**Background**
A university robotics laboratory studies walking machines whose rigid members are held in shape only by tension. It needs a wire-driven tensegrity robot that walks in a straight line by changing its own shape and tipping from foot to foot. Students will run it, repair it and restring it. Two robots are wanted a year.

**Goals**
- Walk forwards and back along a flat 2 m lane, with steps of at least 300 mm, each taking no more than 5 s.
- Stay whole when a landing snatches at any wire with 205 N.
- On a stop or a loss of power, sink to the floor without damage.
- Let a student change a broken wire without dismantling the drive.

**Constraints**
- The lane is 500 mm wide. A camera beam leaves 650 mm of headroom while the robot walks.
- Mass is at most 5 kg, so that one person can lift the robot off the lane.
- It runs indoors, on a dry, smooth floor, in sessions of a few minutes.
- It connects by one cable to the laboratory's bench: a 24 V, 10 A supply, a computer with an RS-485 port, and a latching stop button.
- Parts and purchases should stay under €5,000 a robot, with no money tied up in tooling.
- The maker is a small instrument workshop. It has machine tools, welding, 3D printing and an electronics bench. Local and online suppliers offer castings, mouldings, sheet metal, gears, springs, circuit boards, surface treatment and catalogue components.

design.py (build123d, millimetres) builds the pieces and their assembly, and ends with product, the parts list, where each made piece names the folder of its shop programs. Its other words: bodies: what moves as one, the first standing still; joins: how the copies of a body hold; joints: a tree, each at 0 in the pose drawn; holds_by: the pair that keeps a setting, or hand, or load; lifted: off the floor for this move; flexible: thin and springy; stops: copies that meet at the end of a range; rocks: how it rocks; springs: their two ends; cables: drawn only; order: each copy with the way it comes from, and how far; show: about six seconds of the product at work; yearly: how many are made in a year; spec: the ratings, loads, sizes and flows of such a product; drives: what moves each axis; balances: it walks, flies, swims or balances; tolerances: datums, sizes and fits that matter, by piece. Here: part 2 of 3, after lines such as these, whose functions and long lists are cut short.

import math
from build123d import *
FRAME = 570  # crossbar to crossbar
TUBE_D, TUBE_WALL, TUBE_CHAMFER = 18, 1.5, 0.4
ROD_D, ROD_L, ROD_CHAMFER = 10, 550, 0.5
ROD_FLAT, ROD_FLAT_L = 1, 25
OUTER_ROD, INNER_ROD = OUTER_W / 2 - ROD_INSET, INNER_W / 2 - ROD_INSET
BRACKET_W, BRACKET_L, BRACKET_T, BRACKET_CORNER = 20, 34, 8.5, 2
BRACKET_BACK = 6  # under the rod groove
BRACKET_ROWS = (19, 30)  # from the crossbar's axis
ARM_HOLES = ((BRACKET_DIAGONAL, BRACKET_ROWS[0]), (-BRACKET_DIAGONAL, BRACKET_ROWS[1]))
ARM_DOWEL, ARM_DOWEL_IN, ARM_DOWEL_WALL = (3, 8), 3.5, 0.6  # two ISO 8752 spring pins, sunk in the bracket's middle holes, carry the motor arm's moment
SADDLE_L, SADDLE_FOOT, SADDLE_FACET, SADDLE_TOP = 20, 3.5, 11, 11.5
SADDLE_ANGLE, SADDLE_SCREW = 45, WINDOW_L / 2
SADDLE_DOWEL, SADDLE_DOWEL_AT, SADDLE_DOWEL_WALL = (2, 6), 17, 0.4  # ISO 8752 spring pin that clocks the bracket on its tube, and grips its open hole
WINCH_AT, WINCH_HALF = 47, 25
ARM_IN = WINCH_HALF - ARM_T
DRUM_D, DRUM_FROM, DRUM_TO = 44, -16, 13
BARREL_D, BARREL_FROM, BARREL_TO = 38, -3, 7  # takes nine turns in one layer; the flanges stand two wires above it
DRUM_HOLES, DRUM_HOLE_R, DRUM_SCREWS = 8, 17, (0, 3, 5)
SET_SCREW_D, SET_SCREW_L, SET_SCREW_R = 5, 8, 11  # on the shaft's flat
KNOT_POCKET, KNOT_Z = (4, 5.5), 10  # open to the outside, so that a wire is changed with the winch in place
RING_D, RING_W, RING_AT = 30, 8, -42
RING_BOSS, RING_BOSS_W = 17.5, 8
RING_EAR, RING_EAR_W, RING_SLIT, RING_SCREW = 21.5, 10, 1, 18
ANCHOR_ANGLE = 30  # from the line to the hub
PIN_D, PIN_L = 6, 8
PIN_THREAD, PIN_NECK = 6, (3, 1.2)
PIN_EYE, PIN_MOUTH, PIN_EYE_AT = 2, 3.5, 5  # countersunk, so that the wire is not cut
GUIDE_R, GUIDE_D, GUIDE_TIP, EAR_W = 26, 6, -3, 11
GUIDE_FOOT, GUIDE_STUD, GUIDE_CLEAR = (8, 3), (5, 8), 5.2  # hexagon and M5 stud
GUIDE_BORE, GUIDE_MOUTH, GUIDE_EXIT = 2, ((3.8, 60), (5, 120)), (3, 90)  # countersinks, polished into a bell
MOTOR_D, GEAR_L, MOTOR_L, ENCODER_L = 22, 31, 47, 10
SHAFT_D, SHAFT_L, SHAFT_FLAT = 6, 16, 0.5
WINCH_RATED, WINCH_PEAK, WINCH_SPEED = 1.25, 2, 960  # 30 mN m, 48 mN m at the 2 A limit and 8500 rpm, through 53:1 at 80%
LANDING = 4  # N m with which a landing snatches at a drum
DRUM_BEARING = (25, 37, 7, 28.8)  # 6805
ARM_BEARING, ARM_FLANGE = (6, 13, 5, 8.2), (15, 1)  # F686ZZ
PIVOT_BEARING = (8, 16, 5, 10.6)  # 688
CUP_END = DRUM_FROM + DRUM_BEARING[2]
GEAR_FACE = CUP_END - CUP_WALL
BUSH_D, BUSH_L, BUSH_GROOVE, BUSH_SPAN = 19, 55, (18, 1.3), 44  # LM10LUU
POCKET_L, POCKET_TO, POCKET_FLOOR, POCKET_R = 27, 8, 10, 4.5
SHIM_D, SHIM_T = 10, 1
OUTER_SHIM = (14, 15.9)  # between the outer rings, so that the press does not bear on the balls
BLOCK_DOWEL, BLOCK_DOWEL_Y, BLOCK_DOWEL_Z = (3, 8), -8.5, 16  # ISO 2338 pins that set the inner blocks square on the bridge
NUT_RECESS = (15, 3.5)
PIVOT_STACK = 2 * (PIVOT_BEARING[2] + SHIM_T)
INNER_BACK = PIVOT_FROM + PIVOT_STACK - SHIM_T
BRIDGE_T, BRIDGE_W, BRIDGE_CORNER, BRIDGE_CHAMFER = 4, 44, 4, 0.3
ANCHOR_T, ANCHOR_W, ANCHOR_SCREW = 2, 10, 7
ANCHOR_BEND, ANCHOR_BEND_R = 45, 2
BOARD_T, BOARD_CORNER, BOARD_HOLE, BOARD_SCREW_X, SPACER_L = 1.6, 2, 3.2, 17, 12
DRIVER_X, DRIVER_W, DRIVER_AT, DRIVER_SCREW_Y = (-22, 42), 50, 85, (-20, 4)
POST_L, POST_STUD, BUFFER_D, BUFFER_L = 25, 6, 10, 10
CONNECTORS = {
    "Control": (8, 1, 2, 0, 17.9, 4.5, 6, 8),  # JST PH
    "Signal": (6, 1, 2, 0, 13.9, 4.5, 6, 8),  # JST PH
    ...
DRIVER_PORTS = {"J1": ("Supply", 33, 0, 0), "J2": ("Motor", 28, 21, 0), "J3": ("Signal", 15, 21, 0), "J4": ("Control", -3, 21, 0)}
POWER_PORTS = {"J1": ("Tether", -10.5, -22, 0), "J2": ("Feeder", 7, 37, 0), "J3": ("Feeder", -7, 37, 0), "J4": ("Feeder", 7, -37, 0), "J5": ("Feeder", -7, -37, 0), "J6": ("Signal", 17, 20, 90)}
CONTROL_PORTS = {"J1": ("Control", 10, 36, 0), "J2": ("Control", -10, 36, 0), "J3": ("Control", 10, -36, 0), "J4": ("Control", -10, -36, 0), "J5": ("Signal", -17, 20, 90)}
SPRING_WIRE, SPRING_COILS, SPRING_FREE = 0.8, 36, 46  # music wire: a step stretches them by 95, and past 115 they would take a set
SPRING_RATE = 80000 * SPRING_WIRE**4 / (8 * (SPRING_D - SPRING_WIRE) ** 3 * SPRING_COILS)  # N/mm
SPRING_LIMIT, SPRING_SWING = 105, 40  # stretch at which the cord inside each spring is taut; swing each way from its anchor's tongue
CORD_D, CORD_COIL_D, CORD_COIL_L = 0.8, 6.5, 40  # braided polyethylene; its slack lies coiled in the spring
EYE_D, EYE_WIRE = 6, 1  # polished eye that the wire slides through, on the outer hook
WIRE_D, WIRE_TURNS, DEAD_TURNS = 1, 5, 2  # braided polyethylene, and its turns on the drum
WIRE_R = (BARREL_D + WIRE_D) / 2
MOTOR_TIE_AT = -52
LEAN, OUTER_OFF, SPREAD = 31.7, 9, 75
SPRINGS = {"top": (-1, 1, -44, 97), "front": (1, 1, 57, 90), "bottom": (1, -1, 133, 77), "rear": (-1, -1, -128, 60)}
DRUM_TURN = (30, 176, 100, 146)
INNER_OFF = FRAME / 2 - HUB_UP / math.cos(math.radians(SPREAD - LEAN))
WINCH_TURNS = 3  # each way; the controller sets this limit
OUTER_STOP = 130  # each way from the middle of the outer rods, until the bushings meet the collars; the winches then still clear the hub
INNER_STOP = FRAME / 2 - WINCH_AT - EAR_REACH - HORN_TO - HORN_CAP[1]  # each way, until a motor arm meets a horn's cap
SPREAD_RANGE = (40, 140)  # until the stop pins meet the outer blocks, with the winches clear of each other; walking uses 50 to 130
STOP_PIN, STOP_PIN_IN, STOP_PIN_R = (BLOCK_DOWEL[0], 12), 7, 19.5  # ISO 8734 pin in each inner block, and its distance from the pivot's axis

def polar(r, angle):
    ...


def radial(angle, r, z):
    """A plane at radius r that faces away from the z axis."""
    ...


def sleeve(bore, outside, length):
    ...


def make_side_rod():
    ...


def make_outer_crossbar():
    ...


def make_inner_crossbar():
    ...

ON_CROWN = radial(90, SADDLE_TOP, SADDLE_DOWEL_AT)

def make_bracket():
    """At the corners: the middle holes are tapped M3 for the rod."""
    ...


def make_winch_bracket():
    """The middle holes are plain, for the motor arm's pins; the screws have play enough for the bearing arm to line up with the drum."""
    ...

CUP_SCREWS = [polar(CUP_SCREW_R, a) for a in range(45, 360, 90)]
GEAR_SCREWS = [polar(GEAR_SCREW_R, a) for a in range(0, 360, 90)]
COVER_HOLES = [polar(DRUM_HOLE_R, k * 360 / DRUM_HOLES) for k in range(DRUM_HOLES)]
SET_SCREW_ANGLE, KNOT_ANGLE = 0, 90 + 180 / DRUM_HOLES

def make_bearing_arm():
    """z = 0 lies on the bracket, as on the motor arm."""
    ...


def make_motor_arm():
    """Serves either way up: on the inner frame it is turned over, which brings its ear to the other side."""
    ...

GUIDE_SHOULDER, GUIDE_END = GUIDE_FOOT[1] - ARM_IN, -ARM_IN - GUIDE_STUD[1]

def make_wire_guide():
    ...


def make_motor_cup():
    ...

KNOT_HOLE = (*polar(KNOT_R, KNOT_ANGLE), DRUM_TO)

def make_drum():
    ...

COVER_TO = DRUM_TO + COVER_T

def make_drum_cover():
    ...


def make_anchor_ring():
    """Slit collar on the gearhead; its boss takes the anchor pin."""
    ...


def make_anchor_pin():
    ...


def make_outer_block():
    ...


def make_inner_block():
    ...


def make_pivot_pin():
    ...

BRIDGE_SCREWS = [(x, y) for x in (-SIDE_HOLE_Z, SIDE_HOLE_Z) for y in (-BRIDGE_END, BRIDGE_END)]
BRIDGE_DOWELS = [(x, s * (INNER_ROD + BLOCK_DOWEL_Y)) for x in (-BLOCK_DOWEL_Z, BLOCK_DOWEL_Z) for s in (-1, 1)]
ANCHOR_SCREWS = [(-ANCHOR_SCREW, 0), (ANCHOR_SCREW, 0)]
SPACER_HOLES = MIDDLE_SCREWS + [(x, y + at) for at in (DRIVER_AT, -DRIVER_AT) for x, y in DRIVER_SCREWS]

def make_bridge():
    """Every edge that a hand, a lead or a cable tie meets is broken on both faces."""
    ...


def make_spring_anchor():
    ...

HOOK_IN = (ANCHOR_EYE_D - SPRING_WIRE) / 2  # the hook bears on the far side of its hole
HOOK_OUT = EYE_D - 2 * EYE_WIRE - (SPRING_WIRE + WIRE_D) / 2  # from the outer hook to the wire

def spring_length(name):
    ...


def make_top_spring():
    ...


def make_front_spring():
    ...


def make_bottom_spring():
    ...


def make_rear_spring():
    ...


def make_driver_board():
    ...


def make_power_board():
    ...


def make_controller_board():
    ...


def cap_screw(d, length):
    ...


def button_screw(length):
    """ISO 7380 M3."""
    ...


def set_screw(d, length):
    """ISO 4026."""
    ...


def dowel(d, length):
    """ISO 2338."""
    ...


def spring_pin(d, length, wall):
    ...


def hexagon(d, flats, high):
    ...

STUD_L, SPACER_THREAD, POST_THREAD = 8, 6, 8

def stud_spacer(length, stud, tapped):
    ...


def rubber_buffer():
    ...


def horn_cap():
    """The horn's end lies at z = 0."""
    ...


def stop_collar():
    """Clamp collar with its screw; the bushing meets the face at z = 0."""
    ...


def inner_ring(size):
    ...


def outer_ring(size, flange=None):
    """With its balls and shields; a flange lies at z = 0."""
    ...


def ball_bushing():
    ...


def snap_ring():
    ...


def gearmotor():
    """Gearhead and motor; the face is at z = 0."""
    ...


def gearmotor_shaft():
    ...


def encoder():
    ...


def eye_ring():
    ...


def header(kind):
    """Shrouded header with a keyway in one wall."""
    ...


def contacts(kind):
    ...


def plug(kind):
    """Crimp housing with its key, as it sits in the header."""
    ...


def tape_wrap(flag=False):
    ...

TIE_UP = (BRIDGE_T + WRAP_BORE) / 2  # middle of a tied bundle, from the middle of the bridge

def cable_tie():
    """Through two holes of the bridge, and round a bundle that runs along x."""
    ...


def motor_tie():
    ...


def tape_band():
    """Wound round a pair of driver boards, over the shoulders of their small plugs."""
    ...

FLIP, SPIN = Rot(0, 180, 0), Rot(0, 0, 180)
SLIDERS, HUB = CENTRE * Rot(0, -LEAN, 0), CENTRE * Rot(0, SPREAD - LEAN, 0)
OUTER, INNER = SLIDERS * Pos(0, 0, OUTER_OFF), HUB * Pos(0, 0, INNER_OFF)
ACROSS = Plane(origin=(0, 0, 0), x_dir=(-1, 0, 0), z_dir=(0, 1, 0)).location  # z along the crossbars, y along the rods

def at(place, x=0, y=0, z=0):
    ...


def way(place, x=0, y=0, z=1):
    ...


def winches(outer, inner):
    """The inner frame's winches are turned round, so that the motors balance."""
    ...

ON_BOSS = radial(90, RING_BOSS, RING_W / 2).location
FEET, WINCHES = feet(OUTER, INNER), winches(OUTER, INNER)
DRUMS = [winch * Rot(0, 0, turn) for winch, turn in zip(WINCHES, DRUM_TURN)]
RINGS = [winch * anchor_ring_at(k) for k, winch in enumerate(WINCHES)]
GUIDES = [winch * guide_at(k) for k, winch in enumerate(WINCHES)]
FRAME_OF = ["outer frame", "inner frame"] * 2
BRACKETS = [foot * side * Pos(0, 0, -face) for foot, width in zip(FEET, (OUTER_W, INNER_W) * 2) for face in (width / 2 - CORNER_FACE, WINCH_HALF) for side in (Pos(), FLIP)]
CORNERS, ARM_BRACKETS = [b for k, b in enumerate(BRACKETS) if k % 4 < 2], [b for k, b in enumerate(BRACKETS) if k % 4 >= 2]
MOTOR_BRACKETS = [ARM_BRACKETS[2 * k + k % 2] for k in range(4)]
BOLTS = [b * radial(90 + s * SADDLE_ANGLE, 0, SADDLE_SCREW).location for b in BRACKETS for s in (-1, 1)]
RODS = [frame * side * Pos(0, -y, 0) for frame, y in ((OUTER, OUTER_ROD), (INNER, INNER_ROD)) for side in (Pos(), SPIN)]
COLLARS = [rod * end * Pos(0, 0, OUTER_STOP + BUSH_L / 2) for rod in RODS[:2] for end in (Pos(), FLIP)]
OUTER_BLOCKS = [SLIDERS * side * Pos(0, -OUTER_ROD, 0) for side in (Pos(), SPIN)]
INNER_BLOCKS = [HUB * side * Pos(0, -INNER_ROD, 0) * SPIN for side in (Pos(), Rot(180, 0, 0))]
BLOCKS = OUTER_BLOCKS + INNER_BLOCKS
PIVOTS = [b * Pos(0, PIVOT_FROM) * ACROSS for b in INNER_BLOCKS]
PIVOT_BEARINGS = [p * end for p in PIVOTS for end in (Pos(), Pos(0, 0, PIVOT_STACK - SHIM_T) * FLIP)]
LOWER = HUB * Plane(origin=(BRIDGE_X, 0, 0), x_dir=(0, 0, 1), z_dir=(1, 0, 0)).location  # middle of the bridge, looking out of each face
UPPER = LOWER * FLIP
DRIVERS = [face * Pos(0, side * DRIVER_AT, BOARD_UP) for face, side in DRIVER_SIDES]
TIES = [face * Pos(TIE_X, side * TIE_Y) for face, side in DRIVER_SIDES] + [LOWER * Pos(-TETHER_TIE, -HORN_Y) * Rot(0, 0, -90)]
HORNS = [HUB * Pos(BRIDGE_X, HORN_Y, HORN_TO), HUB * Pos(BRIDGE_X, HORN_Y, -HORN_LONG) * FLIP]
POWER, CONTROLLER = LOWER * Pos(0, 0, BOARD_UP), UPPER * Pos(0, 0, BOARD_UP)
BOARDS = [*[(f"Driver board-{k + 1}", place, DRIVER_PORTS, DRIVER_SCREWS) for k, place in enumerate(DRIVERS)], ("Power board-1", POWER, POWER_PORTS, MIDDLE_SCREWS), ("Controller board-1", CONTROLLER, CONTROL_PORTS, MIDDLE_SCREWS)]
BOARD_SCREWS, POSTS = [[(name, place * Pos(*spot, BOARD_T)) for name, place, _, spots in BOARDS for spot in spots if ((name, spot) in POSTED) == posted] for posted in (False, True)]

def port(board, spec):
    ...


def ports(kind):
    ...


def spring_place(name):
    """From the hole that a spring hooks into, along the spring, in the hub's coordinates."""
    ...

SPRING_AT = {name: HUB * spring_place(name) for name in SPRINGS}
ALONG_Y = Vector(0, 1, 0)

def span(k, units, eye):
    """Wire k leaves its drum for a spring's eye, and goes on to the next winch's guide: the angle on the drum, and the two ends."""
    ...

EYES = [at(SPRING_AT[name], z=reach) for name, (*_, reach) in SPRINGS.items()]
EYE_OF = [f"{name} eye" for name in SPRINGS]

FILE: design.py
def wire(k):
    """From its knot in the drum to its knot behind the anchor pin; the dead turns go round with the drum, the others wind on and off."""
    (leave, start, end), eye, after = span(k, WINCHES, EYES[k]), EYES[k], (k + 1) % 4
    wrap, steps = 360 * WIRE_TURNS + (DRUM_TURN[k] + KNOT_ANGLE - leave) % 360, 8 * WIRE_TURNS
    turns = [WINCHES[k] * Rot(0, 0, leave + wrap * (1 - step / steps)) * Pos(WIRE_R, 0, BARREL_TO - WIRE_D * (0.5 + wrap / 360 * step / steps)) for step in (0.2, *range(1, steps + 1))]
    points = [(f"drum {k + 1}", at(DRUMS[k], *KNOT_HOLE[:2], z), -way(DRUMS[k])) for z in (KNOT_Z, BARREL_TO)]
    points += [(f"drum {k + 1}" if step < 8 * DEAD_TURNS else FRAME_OF[k], at(turn), way(turn, 0, -1, 0)) for step, turn in enumerate(turns)]
    points += [(EYE_OF[k], eye + (far - eye).normalized() * EYE_WIRE) for far in (start, end)]
    inward, down, pin = (end - eye).normalized(), -way(GUIDES[after]), RINGS[after] * ON_BOSS * Pos(0, 0, PIN_EYE_AT)
    points += [(FRAME_OF[after], end - inward * GUIDE_D / 2, inward)]
    points += [(FRAME_OF[after], p, down) for p in (at(GUIDES[after], z=GUIDE_TIP - GUIDE_BORE), at(GUIDES[after], z=GUIDE_END + WIRE_D), at(pin) - down * PIN_D / 3, at(pin) + down * PIN_D / 2)]
    return {"d": WIRE_D, "finish": "#d9d6cf plastic", "through": points}


def limit_cord(k, name):
    """Tied to the anchor's hole and to the eye ring."""
    length, place = spring_length(name), SPRING_AT[name]
    coiled = CORD_COIL_L + SPRING_FREE + SPRING_LIMIT - length
    steps = round(6 * math.sqrt(coiled**2 - CORD_COIL_L**2) / (math.pi * CORD_COIL_D))
    coil = [at(place, *polar(CORD_COIL_D / 2, 60 * step), HOOK_IN + length - CORD_COIL_L * (1 - step / steps)) for step in range(steps - 1)]
    points = [("hub", at(place)), *[(EYE_OF[k], p) for p in (at(place, z=HOOK_IN + length - CORD_COIL_L - CORD_COIL_D / 2), *coil, at(place, z=HOOK_IN + length))]]
    return {"d": CORD_D, "finish": "#2a2a2a plastic", "through": smooth(points, way(place), way(place))}


def hub_point(x, y, z):
    return "hub", at(HUB, x, y, z)


def smooth(points, first, last):
    """Gives each point the direction of a fair curve through its neighbours."""
    places = [p for _, p in points]
    inner = [((b - a).normalized() + (c - b).normalized()).normalized() for a, b, c in zip(places, places[1:], places[2:])]
    return [(body, p, d) for (body, p), d in zip(points, [first, *inner, last])]


def contact(place, kind, pin):
    return at(place, *contacts(kind)[pin], CONNECTORS[kind][7] - 1)


def bundle(spine, tied, count, strays):
    """The leads of a loose bundle, side by side round its spine, and drawn together where it is taped."""
    leads, across = [[] for _ in range(count)], Vector(1, 0, 1)
    for step, (body, p, d) in enumerate(spine):
        across = (across - d * across.dot(d)).normalized()
        for k, lead in enumerate(leads):
            u, v = polar(2.2 if step in tied else 3.2 + k % 3 * 0.7, k * 360 / count + 20 * step)
            dx, dz = strays.get((k, step), (0, 0))
            lead.append((body, p + across * u + d.cross(across) * v + (dx, 0, dz), d))
    return [smooth([point[:2] for point in lead], lead[0][2], lead[-1][2]) if any(k == stray for stray, _ in strays) else lead for k, lead in enumerate(leads)]


# Each winch's bundle: points that follow its frame, points that follow the hub (both as they stand), the bends before and after its tie in the hub's coordinates, and the taped points.
# Up to its tie each is long enough for the whole run of its slide, and keeps to its own side of the wires' plane
HARNESS = (
    ([(-118, -122, 452), (-96, -128, 430), (-74, -128, 413), (-36, -128, 408)], [(7, -126, 400), (35, -125, 376), (51, -125, 347), (49, -125, 317), (23, -128, 290)], [(-26, -134, 18), (-30, -136, -24), (-40, -132, -46), (-58, -124, -44), (-36, -122, -34)], [(-32, -120, 0), (-54, -110, -4)], {3: True, 6: False, 9: False, 12: False}),
    ([(120, 120, 378), (90, 112, 362), (43, 85, 348)], [(7, 55, 344), (-10, 44, 350), (2, 50, 362), (22, 70, 367), (39, 96, 342), (50, 120, 290)], [(26, 130, 40), (26, 128, 10), (2, 126, -4)], [(0, 119, 34), (24, 112, 24), (30, 84, 14)], {5: False, 7: False, 9: False}),
    ([(104, -122, 55), (89, -128, 75), (84, -110, 114), (65, -66, 138)], [(40, -72, 148), (24, -104, 143), (34, -136, 167), (54, -70, 193), (50, -62, 213)], [(42, -92, 8), (20, -122, -6), (-4, -126, -4)], [(2, -122, 36), (24, -112, 26)], {6: True, 10: False}),
    ([(-178, 128, 58), (-154, 136, 69), (-123, 122, 69), (-107, 84, 97)], [(-131, 54, 135), (-106, 40, 166), (-91, 92, 204), (-69, 138, 222)], [(-24, 128, -40)], [(-30, 120, 4), (-52, 100, 2), (-56, 72, -6)], {5: False, 8: False}),
)
# Leads that hang away from their bundle: (lead, point) and how far, along and up
STRAYS = ({(3, 4): (0, 18), (3, 5): (0, 8), (6, 5): (12, 4), (0, 4): (0, -9), (0, 5): (0, -10)}, {(0, 4): (0, 11), (1, 4): (0, 11), (6, 4): (0, 13)}, {(5, 7): (-16, 2), (5, 8): (-28, 6), (2, 7): (-19, 2), (2, 8): (-22, 6)}, {(0, 4): (8, -3), (7, 4): (10, -3)})
TETHER_STRAYS = {(lead, point): shift for lead in (0, 2) for point, shift in ((6, (-36, 0)), (7, (-48, -30)), (8, (-18, -8)))}
WINCH_LEADS = (("J2", 0, 1.7, "#c8141e"), ("J2", 1, 1.7, "#141414"), ("J3", 5, 1.3, "#9a9ca0"), ("J3", 4, 1.3, "#f06a1e"), ("J3", 3, 1.3, "#f2c618"), ("J3", 2, 1.3, "#1e5ac8"), ("J3", 1, 1.3, "#f2f2f2"), ("J3", 0, 1.3, "#d8401c"))
TETHER = ([(34, 18, -28), (16, 13, -36), (-4, 13, -32)], [(-4, 42, -30), (24, 56, -30), (58, 85, -24), (80, 130, -14), (126, 185, -56)])  # before and after its tie
TETHER_TRAIL = [(67, 250, 47), (84, 300, 12)]
TETHER_LEADS = ((0, 1.8, "#c8141e"), (1, 1.8, "#141414"), (2, 1.4, "#f2f2f2"), (3, 1.4, "#1c8a78"), (7, 1.4, "#b4bcc8"), (6, 1.4, "#f2f2f2"), (5, 1.8, "#141414"), (4, 1.8, "#c8141e"))
WRAPS, FLAGS, LEADS = [], [], []


def tape(point, with_flag):
    body, p, d = point
    (FLAGS if with_flag else WRAPS).append((body, Plane(p, x_dir=ALONG_Y.cross(d), z_dir=d).location))


def add_lead(d, colour, points):
    LEADS.append({"d": d, "finish": f"{colour} plastic", "through": points})


def through_tie(tie, before, after, first, last):
    """A fair curve that passes square through a cable tie; with it, the tie's place in the list."""
    spine, step = smooth([*before, ("hub", at(tie, z=TIE_UP)), *after], first, last), len(before)
    along = way(tie, 1, 0, 0)
    spine[step] = (*spine[step][:2], along * math.copysign(1, along.dot(spine[step][2])))
    return spine, step


for k, (near_winch, near_hub, to_tie, to_plug, tapes) in enumerate(HARNESS):
    cap_at = at(WINCHES[k], z=GEAR_FACE - GEAR_L - MOTOR_L - ENCODER_L)
    down = -way(DRIVERS[k])
    loose = [(FRAME_OF[k], cap_at), *[(FRAME_OF[k], Vector(p)) for p in near_winch], *[("hub", Vector(p)) for p in near_hub], *[hub_point(*p) for p in to_tie]]
    spine, tied = through_tie(TIES[k], loose, [*[hub_point(*p) for p in to_plug], ("hub", at(DRIVERS[k], *DRIVER_PORTS["J3"][1:3], 15))], -way(WINCHES[k]), down)
    for step, with_flag in tapes.items():
        tape(spine[step], with_flag)
    for points, (ref, pin, d, colour) in zip(bundle(spine[:-1], (*tapes, tied), len(WINCH_LEADS), STRAYS[k]), WINCH_LEADS):
        add_lead(d, colour, points + [("hub", contact(port(DRIVERS[k], DRIVER_PORTS[ref]), DRIVER_PORTS[ref][0], pin), down)])


def jumper(start, bends, end, cores):
    """A cable between two plugs on the hub; start and end are (board, port), and each core is (pin, pin, diameter, colour)."""
    (first, first_kind), (last, last_kind) = [(port(board, spec), spec[0]) for board, spec in (start, end)]
    route = [("hub", at(first, z=CONNECTORS[first_kind][7])), *[hub_point(*p) for p in bends], ("hub", at(last, z=CONNECTORS[last_kind][7]))]
    spine = smooth(route, way(first), -way(last))[1:-1]
    for points, (out, into, d, colour) in zip(bundle(spine, range(len(spine)), len(cores), {}), cores):
        add_lead(d, colour, [("hub", contact(first, first_kind, out), way(first)), *points, ("hub", contact(last, last_kind, into), -way(last))])


# From the power board and the controller to each driver, and between the two: ports and bends
FEEDERS = (("J3", [(24, -44, -24), (0, -52, -46), (-40, -60, -52), (-64, -74, -42)]), ("J4", [(32, 50, 26), (36, 72, 32)]), ("J2", [(32, -50, 16), (36, -72, 28)]), ("J5", [(24, 50, -14), (0, 54, -40), (-40, 58, -48), (-64, 74, -42)]))
CONTROLS = (("J1", [(-54, -55, -6), (-56, -90, 2)]), ("J4", [(-47, 39, 21), (-34, 42, 27), (-10, 44, 28), (16, 52, 16), (22, 58, 0)]), ("J2", [(-47, -38, 21), (-35, -41, 27), (-10, -48, 28), (14, -54, 18), (22, -66, 4), (24, -90, -3)]), ("J3", [(-54, 50, -4)]))
FEEDER_CORES = ((0, 0, 1.8, "#c8141e"), (1, 2, 1.8, "#141414"))
THIN_CORES = [(pin, pin, 1, colour) for pin, colour in enumerate(("#7a4a22", "#141414", "#f06a1e", "#f2f2f2", "#1c8a78", "#c8141e", "#1e5ac8", "#9a9ca0"))]
for k, ((feeder, power_bends), (control, control_bends)) in enumerate(zip(FEEDERS, CONTROLS)):
    jumper((POWER, POWER_PORTS[feeder]), power_bends, (DRIVERS[k], DRIVER_PORTS["J1"]), FEEDER_CORES)
    jumper((CONTROLLER, CONTROL_PORTS[control]), control_bends, (DRIVERS[k], DRIVER_PORTS["J4"]), THIN_CORES)
jumper((POWER, POWER_PORTS["J6"]), [(14, -20, 25), (3, -20, 29), (-35, -20, 28), (-43, -20, 23)], (CONTROLLER, CONTROL_PORTS["J5"]), THIN_CORES[:CONNECTORS["Signal"][0]])

tether_port = port(POWER, POWER_PORTS["J1"])
to_tie, from_tie = [[hub_point(*p) for p in bends] for bends in TETHER]
spine = through_tie(TIES[-1], [("hub", at(tether_port, z=30)), *to_tie], [*from_tie, *[("outer frame", Vector(p)) for p in TETHER_TRAIL]], way(POWER), ALONG_Y)[0][1:]
for step in (7, 9):
    tape(spine[step], True)
for points, (pin, d, colour) in zip(bundle(spine, (*range(6), 7, 9, 10), len(TETHER_LEADS), TETHER_STRAYS), TETHER_LEADS):
    add_lead(d, colour, [("hub", contact(tether_port, "Tether", pin), way(POWER))] + points)

if __name__ == "__main__":
    rod, bracket, winch_bracket, arm_dowel = make_side_rod(), make_bracket(), make_winch_bracket(), spring_pin(*ARM_DOWEL, ARM_DOWEL_WALL)
    outer_bar, inner_bar = make_outer_crossbar(), make_inner_crossbar()
    bearing_arm, motor_arm, cup, drum, cover = make_bearing_arm(), make_motor_arm(), make_motor_cup(), make_drum(), make_drum_cover()
    ring, anchor_pin, pivot_pin, anchor = make_anchor_ring(), make_anchor_pin(), make_pivot_pin(), make_spring_anchor()
    outer_block, inner_block, driver = make_outer_block(), make_inner_block(), make_driver_board()
    motor, shaft, cap, bushing, clip, shim = gearmotor(), gearmotor_shaft(), encoder(), ball_bushing(), snap_ring(), sleeve(PIVOT_BEARING[0], SHIM_D, SHIM_T)
    m3 = {length: cap_screw(3, length) for length in (6, 8, 12, 14)}
    m25 = {length: cap_screw(2.5, length) for length in (6, 8, 10, 12)}
    button, grub, nut, thin_nut = button_screw(8), set_screw(SET_SCREW_D, SET_SCREW_L), hexagon(3, 5.5, 2.4), hexagon(6, 10, 3)
    guide, guide_nut, outer_shim, saddle_dowel, block_dowel = make_wire_guide(), hexagon(GUIDE_STUD[0], 8, 2.5), sleeve(*OUTER_SHIM, SHIM_T), spring_pin(*SADDLE_DOWEL, SADDLE_DOWEL_WALL), dowel(*BLOCK_DOWEL)
    post, buffer, stop, tie = stud_spacer(POST_L, POST_STUD, POST_THREAD), rubber_buffer(), horn_cap(), cable_tie()
    collar, stop_pin = stop_collar(), dowel(*STOP_PIN)
    stud, spacer, eye = stud_spacer(SPACER_L, STUD_L, SPACER_THREAD), hexagon(3, 5.5, SPACER_L), eye_ring()
    inners = {size: inner_ring(size) for size in (DRUM_BEARING, ARM_BEARING, PIVOT_BEARING)}
    outers = {size: outer_ring(size, flange) for size, flange in ((DRUM_BEARING, None), (ARM_BEARING, ARM_FLANGE), (PIVOT_BEARING, None))}
    headers, plugs = {kind: header(kind) for kind in CONNECTORS}, {kind: plug(kind) for kind in CONNECTORS}
    wrap, flag, band = tape_wrap(), tape_wrap(True), tape_band()
    windows_out = Rot(0, 0, -90 - SADDLE_ANGLE)

    assembly = Compound(children=[
        *[place * rod for place in RODS],  # Side rod
        *[place * collar for place in COLLARS],  # Stop collar
        *[foot * windows_out * outer_bar for foot in FEET[0::2]],  # Outer crossbar
        *[foot * windows_out * inner_bar for foot in FEET[1::2]],  # Inner crossbar
        *[place * bracket for place in CORNERS],  # Bracket
        *[place * winch_bracket for place in ARM_BRACKETS],  # Winch bracket
        *[b * Pos(0, 0, TUBE_D / 2 - TUBE_WALL) * FLIP * button for b in BOLTS],  # Saddle screw
        *[b * Pos(0, 0, SADDLE_FACET) * nut for b in BOLTS],  # Saddle nut
        *[b * ON_CROWN.location * FLIP * saddle_dowel for b in BRACKETS],  # Saddle dowel
        *[b * Pos(0, y, ROD_FLAT - ROD_D - BRACKET_BACK) * FLIP * m3[14] for b in CORNERS for y in BRACKET_ROWS],  # Rod screw
        *[b * Pos(x, y, -BRACKET_T) * FLIP * m25[12] for b in ARM_BRACKETS for x, y in ARM_HOLES],  # Arm screw
        *[b * Pos(0, y, ARM_DOWEL_IN) * FLIP * arm_dowel for b in MOTOR_BRACKETS for y in BRACKET_ROWS],  # Arm dowel
        *[w * (Pos(0, 0, -ARM_IN) * FLIP if k % 2 else Pos(0, 0, -WINCH_HALF)) * motor_arm for k, w in enumerate(WINCHES)],  # Motor arm
        *[place * guide for place in GUIDES],  # Wire guide
        *[g * Pos(0, 0, -WINCH_HALF) * FLIP * guide_nut for g in GUIDES],  # Guide nut
        *[w * FLIP * Pos(0, 0, -WINCH_HALF) * bearing_arm for w in WINCHES],  # Bearing arm
        *[w * cup for w in WINCHES],  # Motor cup
        *[w * Pos(x, y, -WINCH_HALF) * FLIP * m25[8] for w in WINCHES for x, y in CUP_SCREWS],  # Cup screw
        *[w * Pos(0, 0, GEAR_FACE) * motor for w in WINCHES],  # Gearmotor
        *[d * Pos(0, 0, GEAR_FACE) * shaft for d in DRUMS],  # Gearmotor shaft
        *[w * Pos(0, 0, GEAR_FACE - GEAR_L - MOTOR_L - ENCODER_L) * cap for w in WINCHES],  # Encoder
        *[w * Pos(x, y, CUP_END) * m25[6] for w in WINCHES for x, y in GEAR_SCREWS],  # Gearhead screw
        *[w * Pos(0, 0, DRUM_FROM) * inners[DRUM_BEARING] for w in WINCHES],  # Drum bearing inner ring
        *[d * Pos(0, 0, DRUM_FROM) * outers[DRUM_BEARING] for d in DRUMS],  # Drum bearing outer ring
        *[d * drum for d in DRUMS],  # Drum
        *[d * radial(SET_SCREW_ANGLE, SHAFT_D / 2 - SHAFT_FLAT + SET_SCREW_L, 0).location * grub for d in DRUMS],  # Set screw
        *[d * cover for d in DRUMS],  # Drum cover
        *[d * Pos(*COVER_HOLES[k], COVER_TO) * m25[8] for d in DRUMS for k in DRUM_SCREWS],  # Cover screw
        *[d * Pos(0, 0, WINCH_HALF - ARM_BEARING[2]) * inners[ARM_BEARING] for d in DRUMS],  # Arm bearing inner ring
        *[w * Pos(0, 0, WINCH_HALF - ARM_BEARING[2]) * outers[ARM_BEARING] for w in WINCHES],  # Arm bearing outer ring
        *[place * ring for place in RINGS],  # Anchor ring
        *[r * Pos(RING_SCREW, RING_EAR_W / 2, RING_W / 2) * Rot(-90, 0, 0) * m25[10] for r in RINGS],  # Ring screw
        *[r * ON_BOSS * anchor_pin for r in RINGS],  # Anchor pin
        WINCHES[2] * Pos(0, 0, MOTOR_TIE_AT) * Rot(0, 0, ANCHOR_ANGLE) * motor_tie(),  # Motor tie-1
        *[place * outer_block for place in OUTER_BLOCKS],  # Outer block
        *[place * inner_block for place in INNER_BLOCKS],  # Inner block
        *[b * Pos(0, INNER_BACK - STOP_PIN_IN, STOP_PIN_R) * ACROSS * stop_pin for b in INNER_BLOCKS],  # Stop pin
        *[place * bushing for place in BLOCKS],  # Ball bushing
        *[b * end * Pos(0, 0, BUSH_SPAN / 2 - BUSH_GROOVE[1]) * clip for b in BLOCKS for end in (Pos(), FLIP)],  # Snap ring
        *[place * inners[PIVOT_BEARING] for place in PIVOT_BEARINGS],  # Pivot bearing inner ring
        *[place * outers[PIVOT_BEARING] for place in PIVOT_BEARINGS],  # Pivot bearing outer ring
        *[p * Pos(0, 0, z) * shim for p in PIVOTS for z in (PIVOT_BEARING[2], PIVOT_STACK - SHIM_T)],  # Pivot shim
        *[p * Pos(0, 0, PIVOT_BEARING[2]) * outer_shim for p in PIVOTS],  # Outer ring shim
        *[place * pivot_pin for place in PIVOTS],  # Pivot pin
        *[b * Pos(0, POCKET_FLOOR + NUT_RECESS[1]) * ACROSS * FLIP * thin_nut for b in OUTER_BLOCKS],  # Pivot nut
        LOWER * Pos(0, 0, -BRIDGE_T / 2) * make_bridge(),  # Bridge-1
        *[UPPER * Pos(x, y, BRIDGE_T / 2) * m3[8] for x, y in BRIDGE_SCREWS],  # Bridge screw
        *[UPPER * Pos(x, y, BRIDGE_T / 2) * FLIP * block_dowel for x, y in BRIDGE_DOWELS],  # Bridge dowel
        *[place * stop for place in HORNS],  # Horn cap
        *[face * Pos(0, 0, BRIDGE_T / 2) * anchor for face in (LOWER, UPPER)],  # Spring anchor
        *[UPPER * Pos(x, y, BRIDGE_T / 2 + ANCHOR_T) * m3[12] for x, y in ANCHOR_SCREWS],  # Anchor screw
        *[LOWER * Pos(-x, y, BRIDGE_T / 2 + ANCHOR_T) * nut for x, y in ANCHOR_SCREWS],  # Anchor nut
        *[UPPER * Pos(x, y, BRIDGE_T / 2) * stud for x, y in SPACER_HOLES],  # Stud spacer
        *[LOWER * Pos(-x, y, BRIDGE_T / 2) * spacer for x, y in SPACER_HOLES],  # Spacer
        *[place * driver for place in DRIVERS],  # Driver board
        POWER * make_power_board(),  # Power board-1
        CONTROLLER * make_controller_board(),  # Controller board-1
        *[place * m3[6] for _, place in BOARD_SCREWS],  # Board screw
        *[place * post for _, place in POSTS],  # Buffer post
        *[place * Pos(0, 0, POST_L) * buffer for _, place in POSTS],  # Buffer
        *[place * headers["Control"] for _, place in ports("Control")],  # Control header
        *[place * plugs["Control"] for _, place in ports("Control")],  # Control plug
        *[place * headers["Signal"] for _, place in ports("Signal")],  # Signal header
        *[place * plugs["Signal"] for _, place in ports("Signal")],  # Signal plug
        *[place * headers["Motor"] for _, place in ports("Motor")],  # Motor header
        *[place * plugs["Motor"] for _, place in ports("Motor")],  # Motor plug
        *[place * headers["Feeder"] for _, place in ports("Feeder")],  # Feeder header
        *[place * plugs["Feeder"] for _, place in ports("Feeder")],  # Feeder plug
        *[place * headers["Supply"] for _, place in ports("Supply")],  # Supply header
        *[place * plugs["Supply"] for _, place in ports("Supply")],  # Supply plug
        *[place * headers["Tether"] for _, place in ports("Tether")],  # Tether header
        *[place * plugs["Tether"] for _, place in ports("Tether")],  # Tether plug
        *[LOWER * Pos(0, y) * band for y in (DRIVER_AT, -DRIVER_AT)],  # Tape band
        *[place * tie for place in TIES],  # Cable tie
        SPRING_AT["top"] * Pos(0, 0, HOOK_IN) * make_top_spring(),  # Top spring-1
        SPRING_AT["front"] * Pos(0, 0, HOOK_IN) * make_front_spring(),  # Front spring-1
        SPRING_AT["bottom"] * Pos(0, 0, HOOK_IN) * make_bottom_spring(),  # Bottom spring-1
        SPRING_AT["rear"] * Pos(0, 0, HOOK_IN) * make_rear_spring(),  # Rear spring-1
        *[SPRING_AT[name] * Pos(0, 0, reach - HOOK_OUT / 2) * Rot(0, 90, 0) * eye for name, (*_, reach) in SPRINGS.items()],  # Eye ring
        *[place * wrap for _, place in WRAPS],  # Tape wrap
        *[place * flag for _, place in FLAGS],  # Tape flag
    ])


def copies(piece, numbers):
    return [f"{piece}-{n}" for n in numbers]


def share(piece, each, k):
    """The copies of a piece that belong to unit k, where each unit has so many."""
    return copies(piece, range(each * k + 1, each * (k + 1) + 1))


def one(piece, k):
    return f"{piece}-{k + 1}"


def made(folder, material="aluminium 6061-T6", finish="aluminium"):
    return {"folder": folder, "material": material, "finish": finish}


def thread(male, d, pitch, start, end):
    return {"male": male, "d": d, "pitch": pitch, "from": start, "to": end}

def screw(size):
    """Every screw and nut, the set screws and anchor pins too, is set with medium thread lock: each step shakes the robot."""
    return {"bought": size, "finish": "stainless steel"}


def put(names, direction=None, travel=30):
    names = [names] if isinstance(names, str) else names
    return {"put": names} if direction is None else {"put": names, "from": direction, "travel": travel}


def rings(bearing, k):
    return [one(f"{bearing} inner ring", k), one(f"{bearing} outer ring", k)]


def bracket_name(place):
    return one("Bracket", CORNERS.index(place)) if place in CORNERS else one("Winch bracket", ARM_BRACKETS.index(place))


def foot_parts(k):
    """What is fast to a frame at crossbar k."""
    single = ("Motor arm", "Wire guide", "Guide nut", "Bearing arm", "Motor cup", "Gearmotor", "Encoder", "Drum bearing inner ring", "Arm bearing outer ring", "Anchor ring", "Ring screw", "Anchor pin")
    several = (("Bracket", 2), ("Winch bracket", 2), ("Saddle screw", 8), ("Saddle nut", 8), ("Saddle dowel", 4), ("Rod screw", 4), ("Arm screw", 4), ("Arm dowel", 2), ("Cup screw", 4), ("Gearhead screw", 4))
    return [CROSSBARS[k], *[one(piece, k) for piece in single], *[name for piece, each in several for name in share(piece, each, k)]]


def drum_parts(k):
    return [one(piece, k) for piece in ("Drum", "Drum cover", "Gearmotor shaft", "Set screw", "Drum bearing outer ring", "Arm bearing inner ring")] + share("Cover screw", 3, k)


def tapes_on(body):
    return [one(piece, k) for piece, places in (("Tape wrap", WRAPS), ("Tape flag", FLAGS)) for k, (on, _) in enumerate(places) if on == body]


def winch_steps(k):
    """Both bearings are pressed first, with the loose drum and the loose cover on the anvil, so that no press force reaches the gearhead."""
    up = way(WINCHES[k])
    return [
        put(one("Motor cup", k)),
        put([one("Gearmotor", k), one("Gearmotor shaft", k), one("Encoder", k)], -up, 35),
        put(share("Gearhead screw", 4, k), up, 20),
        {"group": f"drum {k + 1}", "steps": [put(one("Drum", k)), put(rings("Drum bearing", k), -up, 10)]},
        put(f"@drum {k + 1}", up, 30),
        put(one("Set screw", k), way(DRUMS[k], *polar(1, SET_SCREW_ANGLE), 0), 25),
        {"group": f"cover {k + 1}", "steps": [put(one("Drum cover", k)), put(rings("Arm bearing", k), up, 10)]},
        put(f"@cover {k + 1}", up, 10),
        put(share("Cover screw", 3, k), up, 15),
        {"group": f"motor arm {k + 1}", "steps": [put(one("Motor arm", k)), put(one("Wire guide", k), up, 12), put(one("Guide nut", k), -up, 10)]},
        put(f"@motor arm {k + 1}", -up, 105),
        put(share("Cup screw", 4, k), -up, 85),
        put(one("Bearing arm", k), up, 10),
    ]


def bracket_steps(numbers):
    """Each bracket is pinned before it is bolted."""
    steps = []
    for n in numbers:
        out = way(BRACKETS[n], 0, 1, 0)
        steps += [put(bracket_name(BRACKETS[n]), out, 20), put(one("Saddle dowel", n), out, 10)]
        for bolt in (2 * n, 2 * n + 1):
            steps += [put(one("Saddle screw", bolt), -way(BOLTS[bolt]), 30), put(one("Saddle nut", bolt), way(BOLTS[bolt]), 8)]
    return steps


def foot_steps(k):
    """The motor arm is pinned with its inner face on the anvil, and the drum's bearings line the other arm up before its screws are tightened; the corner brackets would be in the driver's way, and follow."""
    to_hub, up = way(FEET[k], 0, 1, 0), way(WINCHES[k])
    steps = [put(CROSSBARS[k]), *bracket_steps((4 * k + 2, 4 * k + 3))]
    steps += [{"group": f"winch {k + 1}", "steps": winch_steps(k)}, put(f"@winch {k + 1}", to_hub, 40), put(share("Arm dowel", 2, k), -up, 15)]
    steps += [put(share("Arm screw", 2, n), -way(ARM_BRACKETS[n]), 15) for n in (2 * k, 2 * k + 1)]
    steps += [put(one("Anchor ring", k), -up, 70), put(one("Ring screw", k), way(RINGS[k], 0, 1, 0), 15), put(one("Anchor pin", k), way(RINGS[k], 0, 1, 0), 10)]
    return steps + bracket_steps((4 * k, 4 * k + 1))


def pivot_steps(k):
    out = way(PIVOTS[k])
    steps = [
        put(one("Inner block", k)),
        put(one("Stop pin", k), out, 15),
        put(rings("Pivot bearing", 2 * k), out, 15),
        put(one("Outer ring shim", k), out, 15),
        put(one("Pivot shim", 2 * k), out, 15),
        put(rings("Pivot bearing", 2 * k + 1), out, 15),
        put(one("Pivot pin", k), -out, 50),
        put(one("Pivot shim", 2 * k + 1), out, 10),
        put(one("Outer block", k), out, 10),
        put(one("Pivot nut", k), out, 30),
    ]
    for n in (k, k + 2):
        along = way(BLOCKS[n])
        steps += [put(one("Ball bushing", n), along, 60), put(one("Snap ring", 2 * n), along, 10), put(one("Snap ring", 2 * n + 1), -along, 10)]
    return steps


def sockets(board, part):
    return [one(f"{kind} {part}", k) for kind in CONNECTORS for k, (on, _) in enumerate(ports(kind)) if on == board]


def screws_of(board):
    return [one(piece, k) for piece, places in (("Board screw", BOARD_SCREWS), ("Buffer post", POSTS)) for k, (on, _) in enumerate(places) if on == board]


def order():
    up = way(UPPER)
    steps = [put("Bridge-1"), put("Spring anchor-1", -up), put("Spring anchor-2", up), put(share("Anchor screw", 2, 0), up), put(share("Anchor nut", 2, 0), -up)]
    steps += [put(share("Stud spacer", len(SPACER_HOLES), 0), up), put(share("Spacer", len(SPACER_HOLES), 0), -up)]
    for k, (name, place, *_) in enumerate(BOARDS):
        steps += [{"group": f"board {k + 1}", "steps": [put(name), put(sockets(name, "header"), way(place))]}, put(f"@board {k + 1}", way(place)), put(screws_of(name), way(place))]
    steps += [put(one("Buffer", k), way(place)) for k, (_, place) in enumerate(POSTS)]
    steps += [put(one("Horn cap", k), way(place), 12) for k, place in enumerate(HORNS)]
    for k in range(2):
        steps += [{"group": f"pivot {k + 1}", "steps": pivot_steps(k)}, put(f"@pivot {k + 1}", way(PIVOTS[k]), 40)]
    steps += [put(share("Bridge dowel", 4, 0), up), put(share("Bridge screw", 4, 0), up), put(copies("Side rod", (3, 4)), way(INNER), 350), put(copies("Side rod", (1, 2)), way(OUTER), 350)]
    steps += [put(copies("Stop collar", (1, 3)), way(OUTER), 120), put(copies("Stop collar", (2, 4)), -way(OUTER), 120)]
    for k in (1, 3, 0, 2):
        steps += [{"group": f"foot {k + 1}", "steps": foot_steps(k)}, put(f"@foot {k + 1}", way(FEET[k], 0, -1, 0), 90)]
        steps += [put(share("Rod screw", 2, n), -way(CORNERS[n]), 20) for n in (2 * k, 2 * k + 1)]
    steps += [put(sockets(name, "plug"), way(place), 15) for name, place, *_ in BOARDS]
    steps += [{"put": [*share("Cable tie", len(TIES), 0), "Motor tie-1"], "in_place": "tied"}]
    steps += [{"put": share(piece, count, 0), "in_place": "wound"} for piece, count in (("Tape band", 2), ("Tape wrap", len(WRAPS)), ("Tape flag", len(FLAGS)))]
    for k, name in enumerate(SPRINGS):
        steps += [put(f"{name.title()} spring-1", way(SPRING_AT[name]), 15), put(one("Eye ring", k), way(SPRING_AT[name]), 10)]
    return steps


def in_plane(point):
    return complex(point.X, point.Z)


def settle(k, hook, units, pull):
    """Where eye k comes to rest between its spring and the two runs of its wire."""
    eye, slack = in_plane(at(units[k]) + at(units[(k + 1) % 4])) / 2, SPRING_FREE + HOOK_IN + HOOK_OUT
    for _ in range(2):
        ends = [in_plane(end) for end in span(k, units, Vector(eye.real, 0, eye.imag))[1:]]
        for _ in range(200):
            force = sum(pull * (end - eye) / abs(end - eye) for end in ends) + SPRING_RATE * (hook - eye) * (1 - slack / abs(hook - eye))
            eye += force / (SPRING_RATE + sum(pull / abs(end - eye) for end in ends))
    return Vector(eye.real, 0, eye.imag)


def paid_out(k, units, eye):
    leave, start, end = span(k, units, eye)
    return (eye - start).length + (end - eye).length - WIRE_R * math.radians(leave)


def posture(lean, leg, tilt, off, pulls):
    """Joint values for the outer frame's lean and front leg, the inner frame's tilt and offset, and the newtons in the four wires that balance the robot's weight there."""
    units = winches(Rot(0, lean - tilt, 0) * Pos(0, 0, FRAME / 2 - leg), Pos(0, 0, off))
    move = {"rock": lean + LEAN, "outer slide": leg - FRAME / 2 + OUTER_OFF, "pivot": tilt - lean - SPREAD, "inner slide": off - INNER_OFF}
    for k, name in enumerate(SPRINGS):
        eye = settle(k, in_plane(at(spring_place(name))), units, pulls[k])
        seen = at(spring_place(name).inverse(), *eye)
        move[f"{name} eye.slide"], move[f"{name} eye.turn"] = seen.length - SPRINGS[name][3], math.degrees(math.atan2(seen.X, seen.Z))
        move[f"winch {k + 1}"] = math.degrees((paid_out(k, WINCHES, EYES[k]) - paid_out(k, units, eye)) / WIRE_R)
    return {joint: round(value, 1) for joint, value in move.items()}


def on_floor(lean, leg, tilt, pulls):
    """The same with the rear foot on the floor."""
    return lean, leg, tilt, FRAME / 2 - leg * math.cos(math.radians(lean)) / math.cos(math.radians(tilt)), pulls


def show():
    """A step forward and a step back: shorten the leg until the weight is past its foot, tip, swing the inner frame over, and land."""
    lean_over = [on_floor(*pose) for pose in (
        (-25, 258, 43, (18, 5, 12, 7)), (-18, 240, 43, (17, 5, 10, 9)), (-11, 224, 45, (16, 5, 9, 13)),
        (-5, 208, 48, (15, 5, 7, 16)), (1, 196, 52, (14, 6, 5, 19)), (6, 190, 56, (16, 11, 5, 23)))]
    swing = [(13, 206, 70, -40, (17, 11, 5, 23)), (21, 232, 90, -25, (18, 11, 5, 23)), (29, 262, 112, -16, (20, 10, 5, 22)), (37, 294, 134, -11, (21, 10, 5, 21))]
    landed = (SPREAD - LEAN, FRAME / 2 - INNER_OFF, 180 - LEAN, -OUTER_OFF, (5, 12, 5, 19))
    back = [(-lean, leg, 180 - tilt, -off, pulls[::-1]) for lean, leg, tilt, off, pulls in (on_floor(-34, 290, 38, (19, 5, 13, 5)), *lean_over, *swing[:2])]
    moves = [posture(*pose) for pose in (*lean_over, *swing, landed, *back, (-27, 256, 66, -6, (22, 5, 10, 18)))]
    return [{"move": move, "seconds": 0.3, "steady": True} for move in (*moves, dict.fromkeys(moves[0], 0))]


def wire_pull(k):
    """A landing's snatch on the guide that the wire runs into."""
    end = span(k, WINCHES, EYES[k])[2]
    return {"on": one("Wire guide", (k + 1) % 4), "newtons": round(1000 * LANDING / WIRE_R), "way": (EYES[k] - end).normalized(), "at": end}


def eye_joint(name):
    """The eye hangs between its spring and its wire; it swings about the anchor's hole, and goes out until the limit cord is taut."""
    side, end, lean, _ = SPRINGS[name]
    tongue, shortest = side * (90 - end * (90 - ANCHOR_BEND)), SPRING_FREE - spring_length(name)
    travel = {"slide": [shortest, shortest + SPRING_LIMIT], "turn": [tongue - lean - SPRING_SWING, tongue - lean + SPRING_SWING]}
    return {"name": f"{name} eye", "type": "turn-slide", "on": "hub", "moves": f"{name} eye", "at": at(SPRING_AT[name]), "axis": way(SPRING_AT[name]), "about": ALONG_Y, "range": travel, "holds_by": "load"}


CROSSBARS = ["Outer crossbar-1", "Inner crossbar-1", "Outer crossbar-2", "Inner crossbar-2"]
HUB_PARTS = [
    *[name for piece, count in (("Inner block", 2), ("Pivot bearing outer ring", 4), ("Outer ring shim", 2), ("Bridge", 1), ("Bridge screw", 4), ("Bridge dowel", 4), ("Horn cap", 2), ("Buffer", len(POSTS)), ("Stop pin", 2)) for name in share(piece, count, 0)],
    *[name for piece, count in (("Spring anchor", 2), ("Anchor screw", 2), ("Anchor nut", 2), ("Tape band", 2), ("Cable tie", len(TIES))) for name in share(piece, count, 0)],
    *share("Ball bushing", 2, 1), *share("Snap ring", 4, 1), *share("Stud spacer", len(SPACER_HOLES), 0), *share("Spacer", len(SPACER_HOLES), 0),
    *[name for board, *_ in BOARDS for name in (board, *sockets(board, "header"), *sockets(board, "plug"), *screws_of(board))],
    *[f"{name.title()} spring-1" for name in SPRINGS], *tapes_on("hub"),
]
GEARMOTOR = "DC gear motor 22 mm, 24 V 20 W, 53:1 high-torque head for shocks of 4.5 N m, with 512-line encoder"
SERIES = {"Control": "JST PH 8-way", "Signal": "JST PH 6-way", "Motor": "JST XH 2-way", "Feeder": "JST VH 2-way", "Supply": "Mini-Fit Jr 4-way", "Tether": "Mini-Fit Jr 8-way"}
TIE = {"bought": "cable tie 2.5 x 100, trimmed", "material": "PA6", "finish": "#f0eee4 plastic", "flexible": True}
TAPE = {"bought": "PVC insulating tape", "material": "PVC", "finish": "#f2d816 plastic", "flexible": True}

product = {
    "name": "Wire-driven tensegrity walking robot",
    "yearly": 2,
    "pieces": {
        "Side rod": made("side_rod", "hardened shaft steel", "chrome"),
        "Outer crossbar": made("outer_crossbar", "aluminium 7075-T6"),
        "Inner crossbar": made("inner_crossbar", "aluminium 7075-T6"),  # a landing bends the crossbars at their windows
        "Bracket": made("bracket"),
        "Winch bracket": made("winch_bracket"),
        "Motor arm": made("motor_arm"),
        "Wire guide": {**made("wire_guide", "aluminium 7075-T6"), "threads": [thread(True, GUIDE_STUD[0], 0.8, [0, 0, 1 - WINCH_HALF], [0, 0, GUIDE_END])]},
        "Bearing arm": made("bearing_arm"),
        "Motor cup": made("motor_cup"),
        "Drum": made("drum"),
        "Drum cover": made("drum_cover"),
        "Anchor ring": {**made("anchor_ring"), "threads": [thread(False, 4, 0.7, [0, RING_BOSS, RING_W / 2], [0, MOTOR_D / 2, RING_W / 2])]},
        "Anchor pin": {**made("anchor_pin", "stainless steel 303", "stainless steel"), "threads": [thread(True, 4, 0.7, [0, 0, -PIN_NECK[1]], [0, 0, -PIN_THREAD])]},
        "Outer block": made("outer_block"),
        "Inner block": made("inner_block"),
        "Pivot pin": made("pivot_pin", "stainless steel 303", "stainless steel"),
        "Bridge": made("bridge"),
        "Spring anchor": made("spring_anchor", "stainless steel 304", "stainless steel"),
        **{f"{name.title()} spring": made(f"{name}_spring", "spring steel", "steel") for name in SPRINGS},
        "Driver board": made("driver_board", "FR4", "#14502d plastic"),
        "Power board": made("power_board", "FR4", "#14502d plastic"),
        "Controller board": made("controller_board", "FR4", "#14502d plastic"),
        "Gearmotor": {"bought": GEARMOTOR, "finish": "stainless steel", "grams": 150, "threads": [thread(False, 2.5, 0.45, [x, y, 0], [x, y, -4.5]) for x, y in GEAR_SCREWS]},
        "Gearmotor shaft": {"bought": GEARMOTOR, "finish": "steel", "grams": 6},
        "Encoder": {"bought": GEARMOTOR, "finish": "black plastic", "grams": 6},
        "Ball bushing": {"bought": "linear ball bushing LM10LUU, 10 x 19 x 55", "finish": "steel", "grams": 60},
        "Snap ring": {"bought": "external snap ring SW19, for an 18 x 1.3 groove", "material": "spring steel", "finish": "steel", "flexible": True},
        "Drum bearing inner ring": {"bought": "BEARING 6805", "grams": 7},
        "Drum bearing outer ring": {"bought": "BEARING 6805", "grams": 14},
        "Arm bearing inner ring": {"bought": "flanged ball bearing F686ZZ, 6 x 13 x 5", "finish": "steel", "grams": 1},
        "Arm bearing outer ring": {"bought": "flanged ball bearing F686ZZ, 6 x 13 x 5", "finish": "steel", "grams": 2},
        "Pivot bearing inner ring": {"bought": "BEARING 688", "grams": 1.2},
        "Pivot bearing outer ring": {"bought": "BEARING 688", "grams": 2.6},
        "Pivot shim": {"bought": "shim ring 8 x 10 x 1", "finish": "steel"},
        "Outer ring shim": {"bought": "bearing spacer for outer rings, 14 x 15.9 x 1", "finish": "steel"},
        "Pivot nut": screw("ISO4035 M6x0.75"),  # with this fine thread it is sold as DIN 439
        "Saddle screw": screw("ISO7380 M3x8"),
        "Saddle nut": screw("ISO4032 M3"),
        "Saddle dowel": {"bought": "slotted spring pin ISO 8752, 2 x 6", "material": "spring steel", "finish": "steel"},
        "Arm dowel": {"bought": "slotted spring pin ISO 8752, 3 x 8", "material": "spring steel", "finish": "steel"},
        "Bridge dowel": {"bought": "ISO2338 3x8", "finish": "stainless steel"},
        "Guide nut": screw("ISO4035 M5"),
        "Rod screw": screw("ISO4762 M3x14"),
        "Arm screw": screw("ISO4762 M2.5x12"),
        "Cup screw": screw("ISO4762 M2.5x8"),
        "Cover screw": screw("ISO4762 M2.5x8"),
        "Gearhead screw": screw("ISO4762 M2.5x6"),
        "Ring screw": screw("ISO4762 M2.5x10"),
        "Set screw": {"bought": "ISO4026 M5x8", "finish": "blackened steel"},
        "Bridge screw": screw("ISO4762 M3x8"),
        "Anchor screw": screw("ISO4762 M3x12"),
        "Anchor nut": screw("ISO4032 M3"),
        "Board screw": screw("ISO4762 M3x6"),
        "Stud spacer": {"bought": "hexagon spacer M3 x 12, male and female", "material": "aluminium 6061-T6", "finish": "aluminium", "threads": [thread(True, 3, 0.5, [0, 0, 0], [0, 0, -STUD_L]), thread(False, 3, 0.5, [0, 0, SPACER_L], [0, 0, SPACER_L - SPACER_THREAD])]},
        "Spacer": {"bought": "hexagon spacer M3 x 12, tapped through", "material": "aluminium 6061-T6", "finish": "aluminium", "threads": [thread(False, 3, 0.5, [0, 0, SPACER_L], [0, 0, 0])]},
        "Buffer post": {"bought": "hexagon spacer M3 x 25, male and female", "material": "aluminium 6061-T6", "finish": "aluminium", "threads": [thread(True, 3, 0.5, [0, 0, 0], [0, 0, -POST_STUD]), thread(False, 3, 0.5, [0, 0, POST_L], [0, 0, POST_L - POST_THREAD])]},
        "Buffer": {"bought": "rubber buffer 10 x 10 with a steel stud M3 x 6", "material": "rubber NR", "finish": "black rubber", "grams": 2, "threads": [thread(True, 3, 0.5, [0, 0, 0], [0, 0, -POST_STUD])]},
        "Horn cap": {"bought": "rubber end cap for flat bar 12 x 4", "material": "rubber NBR", "finish": "black rubber"},
        "Stop collar": {"bought": "clamp collar 10 x 24 x 9", "material": "aluminium 6061-T6", "finish": "aluminium"},
        "Stop pin": {"bought": "hardened dowel pin ISO 8734, 3 x 12", "finish": "steel"},
        **{f"{kind} {part}": {"bought": f"{series} {part}", "material": "PA6", "finish": "#f0eee4 plastic"} for kind, series in SERIES.items() for part in ("header", "plug")},  # PA66 housings, with contacts and latches that are not drawn
        "Eye ring": {"bought": "polished solid ring 6 x 1", "finish": "stainless steel"},
        "Cable tie": TIE,
        "Motor tie": TIE,
        "Tape band": TAPE,
        "Tape wrap": TAPE,
        "Tape flag": TAPE,
    },
    "bodies": {
        "outer frame": [*copies("Side rod", (1, 2)), *share("Stop collar", 4, 0), *foot_parts(0), *foot_parts(2), "Motor tie-1", *tapes_on("outer frame")],
        "hub": HUB_PARTS,
        "inner frame": [*copies("Side rod", (3, 4)), *foot_parts(1), *foot_parts(3), *tapes_on("inner frame")],
        "outer sliders": [name for piece, count in (("Outer block", 2), ("Ball bushing", 2), ("Snap ring", 4), ("Pivot pin", 2), ("Pivot nut", 2), ("Pivot shim", 4), ("Pivot bearing inner ring", 4)) for name in share(piece, count, 0)],
        **{f"drum {k + 1}": drum_parts(k) for k in range(4)},
        **{body: [one("Eye ring", k)] for k, body in enumerate(EYE_OF)},
    },
    "joins": [
        *[[one(a, k), one(b, k), kind] for k in range(4) for a, b, kind in (
            ("Drum bearing outer ring", "Drum", "press"), ("Arm bearing inner ring", "Drum cover", "press"), ("Anchor ring", "Gearmotor", "clamp"))],
        *[[one("Pivot bearing outer ring", n), one("Inner block", n // 2), "press"] for n in range(4)],
        *[[one("Saddle dowel", n), bracket_name(place), "press"] for n, place in enumerate(BRACKETS)],
        *[[pin, seat, "press"] for k, place in enumerate(MOTOR_BRACKETS) for pin in share("Arm dowel", 2, k) for seat in (bracket_name(place), one("Motor arm", k))],
        *[[one("Bridge dowel", n), one("Inner block", (n + 1) % 2), "press"] for n in range(4)],
        *[[one("Horn cap", n), "Bridge-1", "press"] for n in range(2)],
        *[[one("Stop pin", n), one("Inner block", n), "press"] for n in range(2)],
        *[[one("Stop collar", n), one("Side rod", n // 2), "clamp"] for n in range(4)],
        *[[one("Cable tie", n), "Bridge-1", "tie"] for n in range(len(TIES))], ["Motor tie-1", "Gearmotor-3", "tie"],
        *[[one("Snap ring", n), one("Ball bushing", n // 2), "snap"] for n in range(8)],
        *[[one(f"{kind} header", k), board, "solder"] for kind in CONNECTORS for k, (board, _) in enumerate(ports(kind))],
        *[[one(f"{kind} plug", k), one(f"{kind} header", k), "press"] for kind in CONNECTORS for k in range(len(ports(kind)))],  # pushed in by hand, and held by contacts and latches
        ["Tape band-1", "Driver board-1", "tie"], ["Tape band-2", "Driver board-2", "tie"],  # the tape also sticks
    ],
    # "load": the slides and the pivot have no drive of their own; the four taut wires move and hold all three together
    # Walking uses 100 each way of both slides. The inner one ends on the bridge's horns, the outer one on the collars of its rods, and the pivot on the pins of the inner blocks.
    # A winch's range is the widest that the controller allows; how much of it the wire leaves depends on the pose
    "joints": [
        {"name": "inner slide", "type": "slide", "on": "hub", "moves": "inner frame", "at": at(HUB, y=-INNER_ROD), "axis": way(HUB), "range": [-INNER_STOP - INNER_OFF, INNER_STOP - INNER_OFF], "holds_by": "load", "lifted": True},
        {"name": "pivot", "type": "hinge", "on": "outer sliders", "moves": "hub", "at": at(PIVOTS[0]), "axis": ALONG_Y, "range": [end - SPREAD for end in SPREAD_RANGE], "holds_by": "load", "lifted": True},
        {"name": "outer slide", "type": "slide", "on": "outer frame", "moves": "outer sliders", "at": at(SLIDERS, y=-OUTER_ROD), "axis": way(SLIDERS), "range": [OUTER_OFF - OUTER_STOP, OUTER_OFF + OUTER_STOP], "holds_by": "load", "lifted": True},
        *[{"name": f"winch {k + 1}", "type": "hinge", "on": FRAME_OF[k], "moves": f"drum {k + 1}", "at": at(WINCHES[k]), "axis": way(WINCHES[k]), "range": [-360 * WINCH_TURNS, 360 * WINCH_TURNS]} for k in range(4)],
        *[eye_joint(name) for name in SPRINGS],
    ],
    "stops": [{"joint": "inner slide", "at": side * INNER_STOP - INNER_OFF, "between": pair} for side, pair in ((-1, ["Motor arm-2", "Horn cap-1"]), (1, ["Motor arm-4", "Horn cap-2"]))]
    + [{"joint": "outer slide", "at": OUTER_OFF + side * OUTER_STOP, "between": [one("Stop collar", n), one("Ball bushing", n // 2)]} for n, side in enumerate((1, -1, 1, -1))]
    + [{"joint": "pivot", "at": end - SPREAD, "between": [one("Stop pin", k), one("Outer block", k)]} for end in SPREAD_RANGE for k in range(2)],
    "drives": [{"joint": f"winch {k + 1}", "by": [one("Gearmotor", k), one("Gearmotor shaft", k)], "rated": WINCH_RATED, "peak": WINCH_PEAK, "speed": WINCH_SPEED} for k in range(4)],
    "springs": [{"copy": f"{name.title()} spring-1", "from": ["hub", at(place, z=HOOK_IN)], "to": [f"{name} eye", at(place, z=HOOK_IN + spring_length(name))]} for name, place in SPRING_AT.items()],
    # Rails: 24 V 10 A from the bench, by two pairs of the tether to power board J1.
    #   Motor rail, 24 V 8 A: through a soft-start switch and the stop relay, then by a 4 A fuse, J2 to J5 and a red and black feeder to each driver's J1.
    #   Logic rail, 24 V through a 1 A fuse and a diode: the stop loop, and the converter for 5 V 1 A, J6 to controller J5; 3.3 V 0.6 A: regulator on the controller.
    #   5 V 0.1 A for each encoder: from the controller by the eight-core cable, so that it counts on through a stop.
    # Motors 1 to 4 (2 A peak): H-bridge of driver 1 to 4, J2, red and black leads of the winch's bundle. There are no fans.
    #   There are no holding brakes: the dropped relay lays a resistor across the motor rail, the motors brake, and the robot sinks slowly until the pivot meets its stops or, off centre, the hub lands on its buffers.
    # Encoders 1 to 4: the bundle's six thin leads to driver J3, on by the eight-core cable from driver J4 to controller J1, J4, J2, J3,
    #   which also carries the H-bridge's two PWM inputs and the motor's current, from which the wire's tension is worked out.
    #   They are incremental, and are zeroed at a measured pose when the bench supply is switched on.
    # Tilt sensor: on the controller. Bench computer: RS-485 pair in the tether, through the power board to the controller.
    # Stop button: at the bench, in the tether's two white leads, which feed the relay's coil; the button or a pulled tether opens both the relay and the soft-start switch.
    "cables": [wire(k) for k in range(4)] + LEADS + [limit_cord(k, name) for k, name in enumerate(SPRINGS)],
    "order": order(),
    "balances": True,  # it walks: each step lifts the rear foot and tips over the front one, and without power it sinks, as only motor current holds its wires
    "rocks": {"axis": ALONG_Y, "centre": at(FEET[2]), "range": [0, SPREAD]},
    "show": show(),
    "spec": {
        "grams": 4050,
        "volts": 24,
        "loads": [wire_pull(k) for k in range(4)] + [{"joint": f"winch {k + 1}", "newton_metres": LANDING} for k in range(4)],
    },
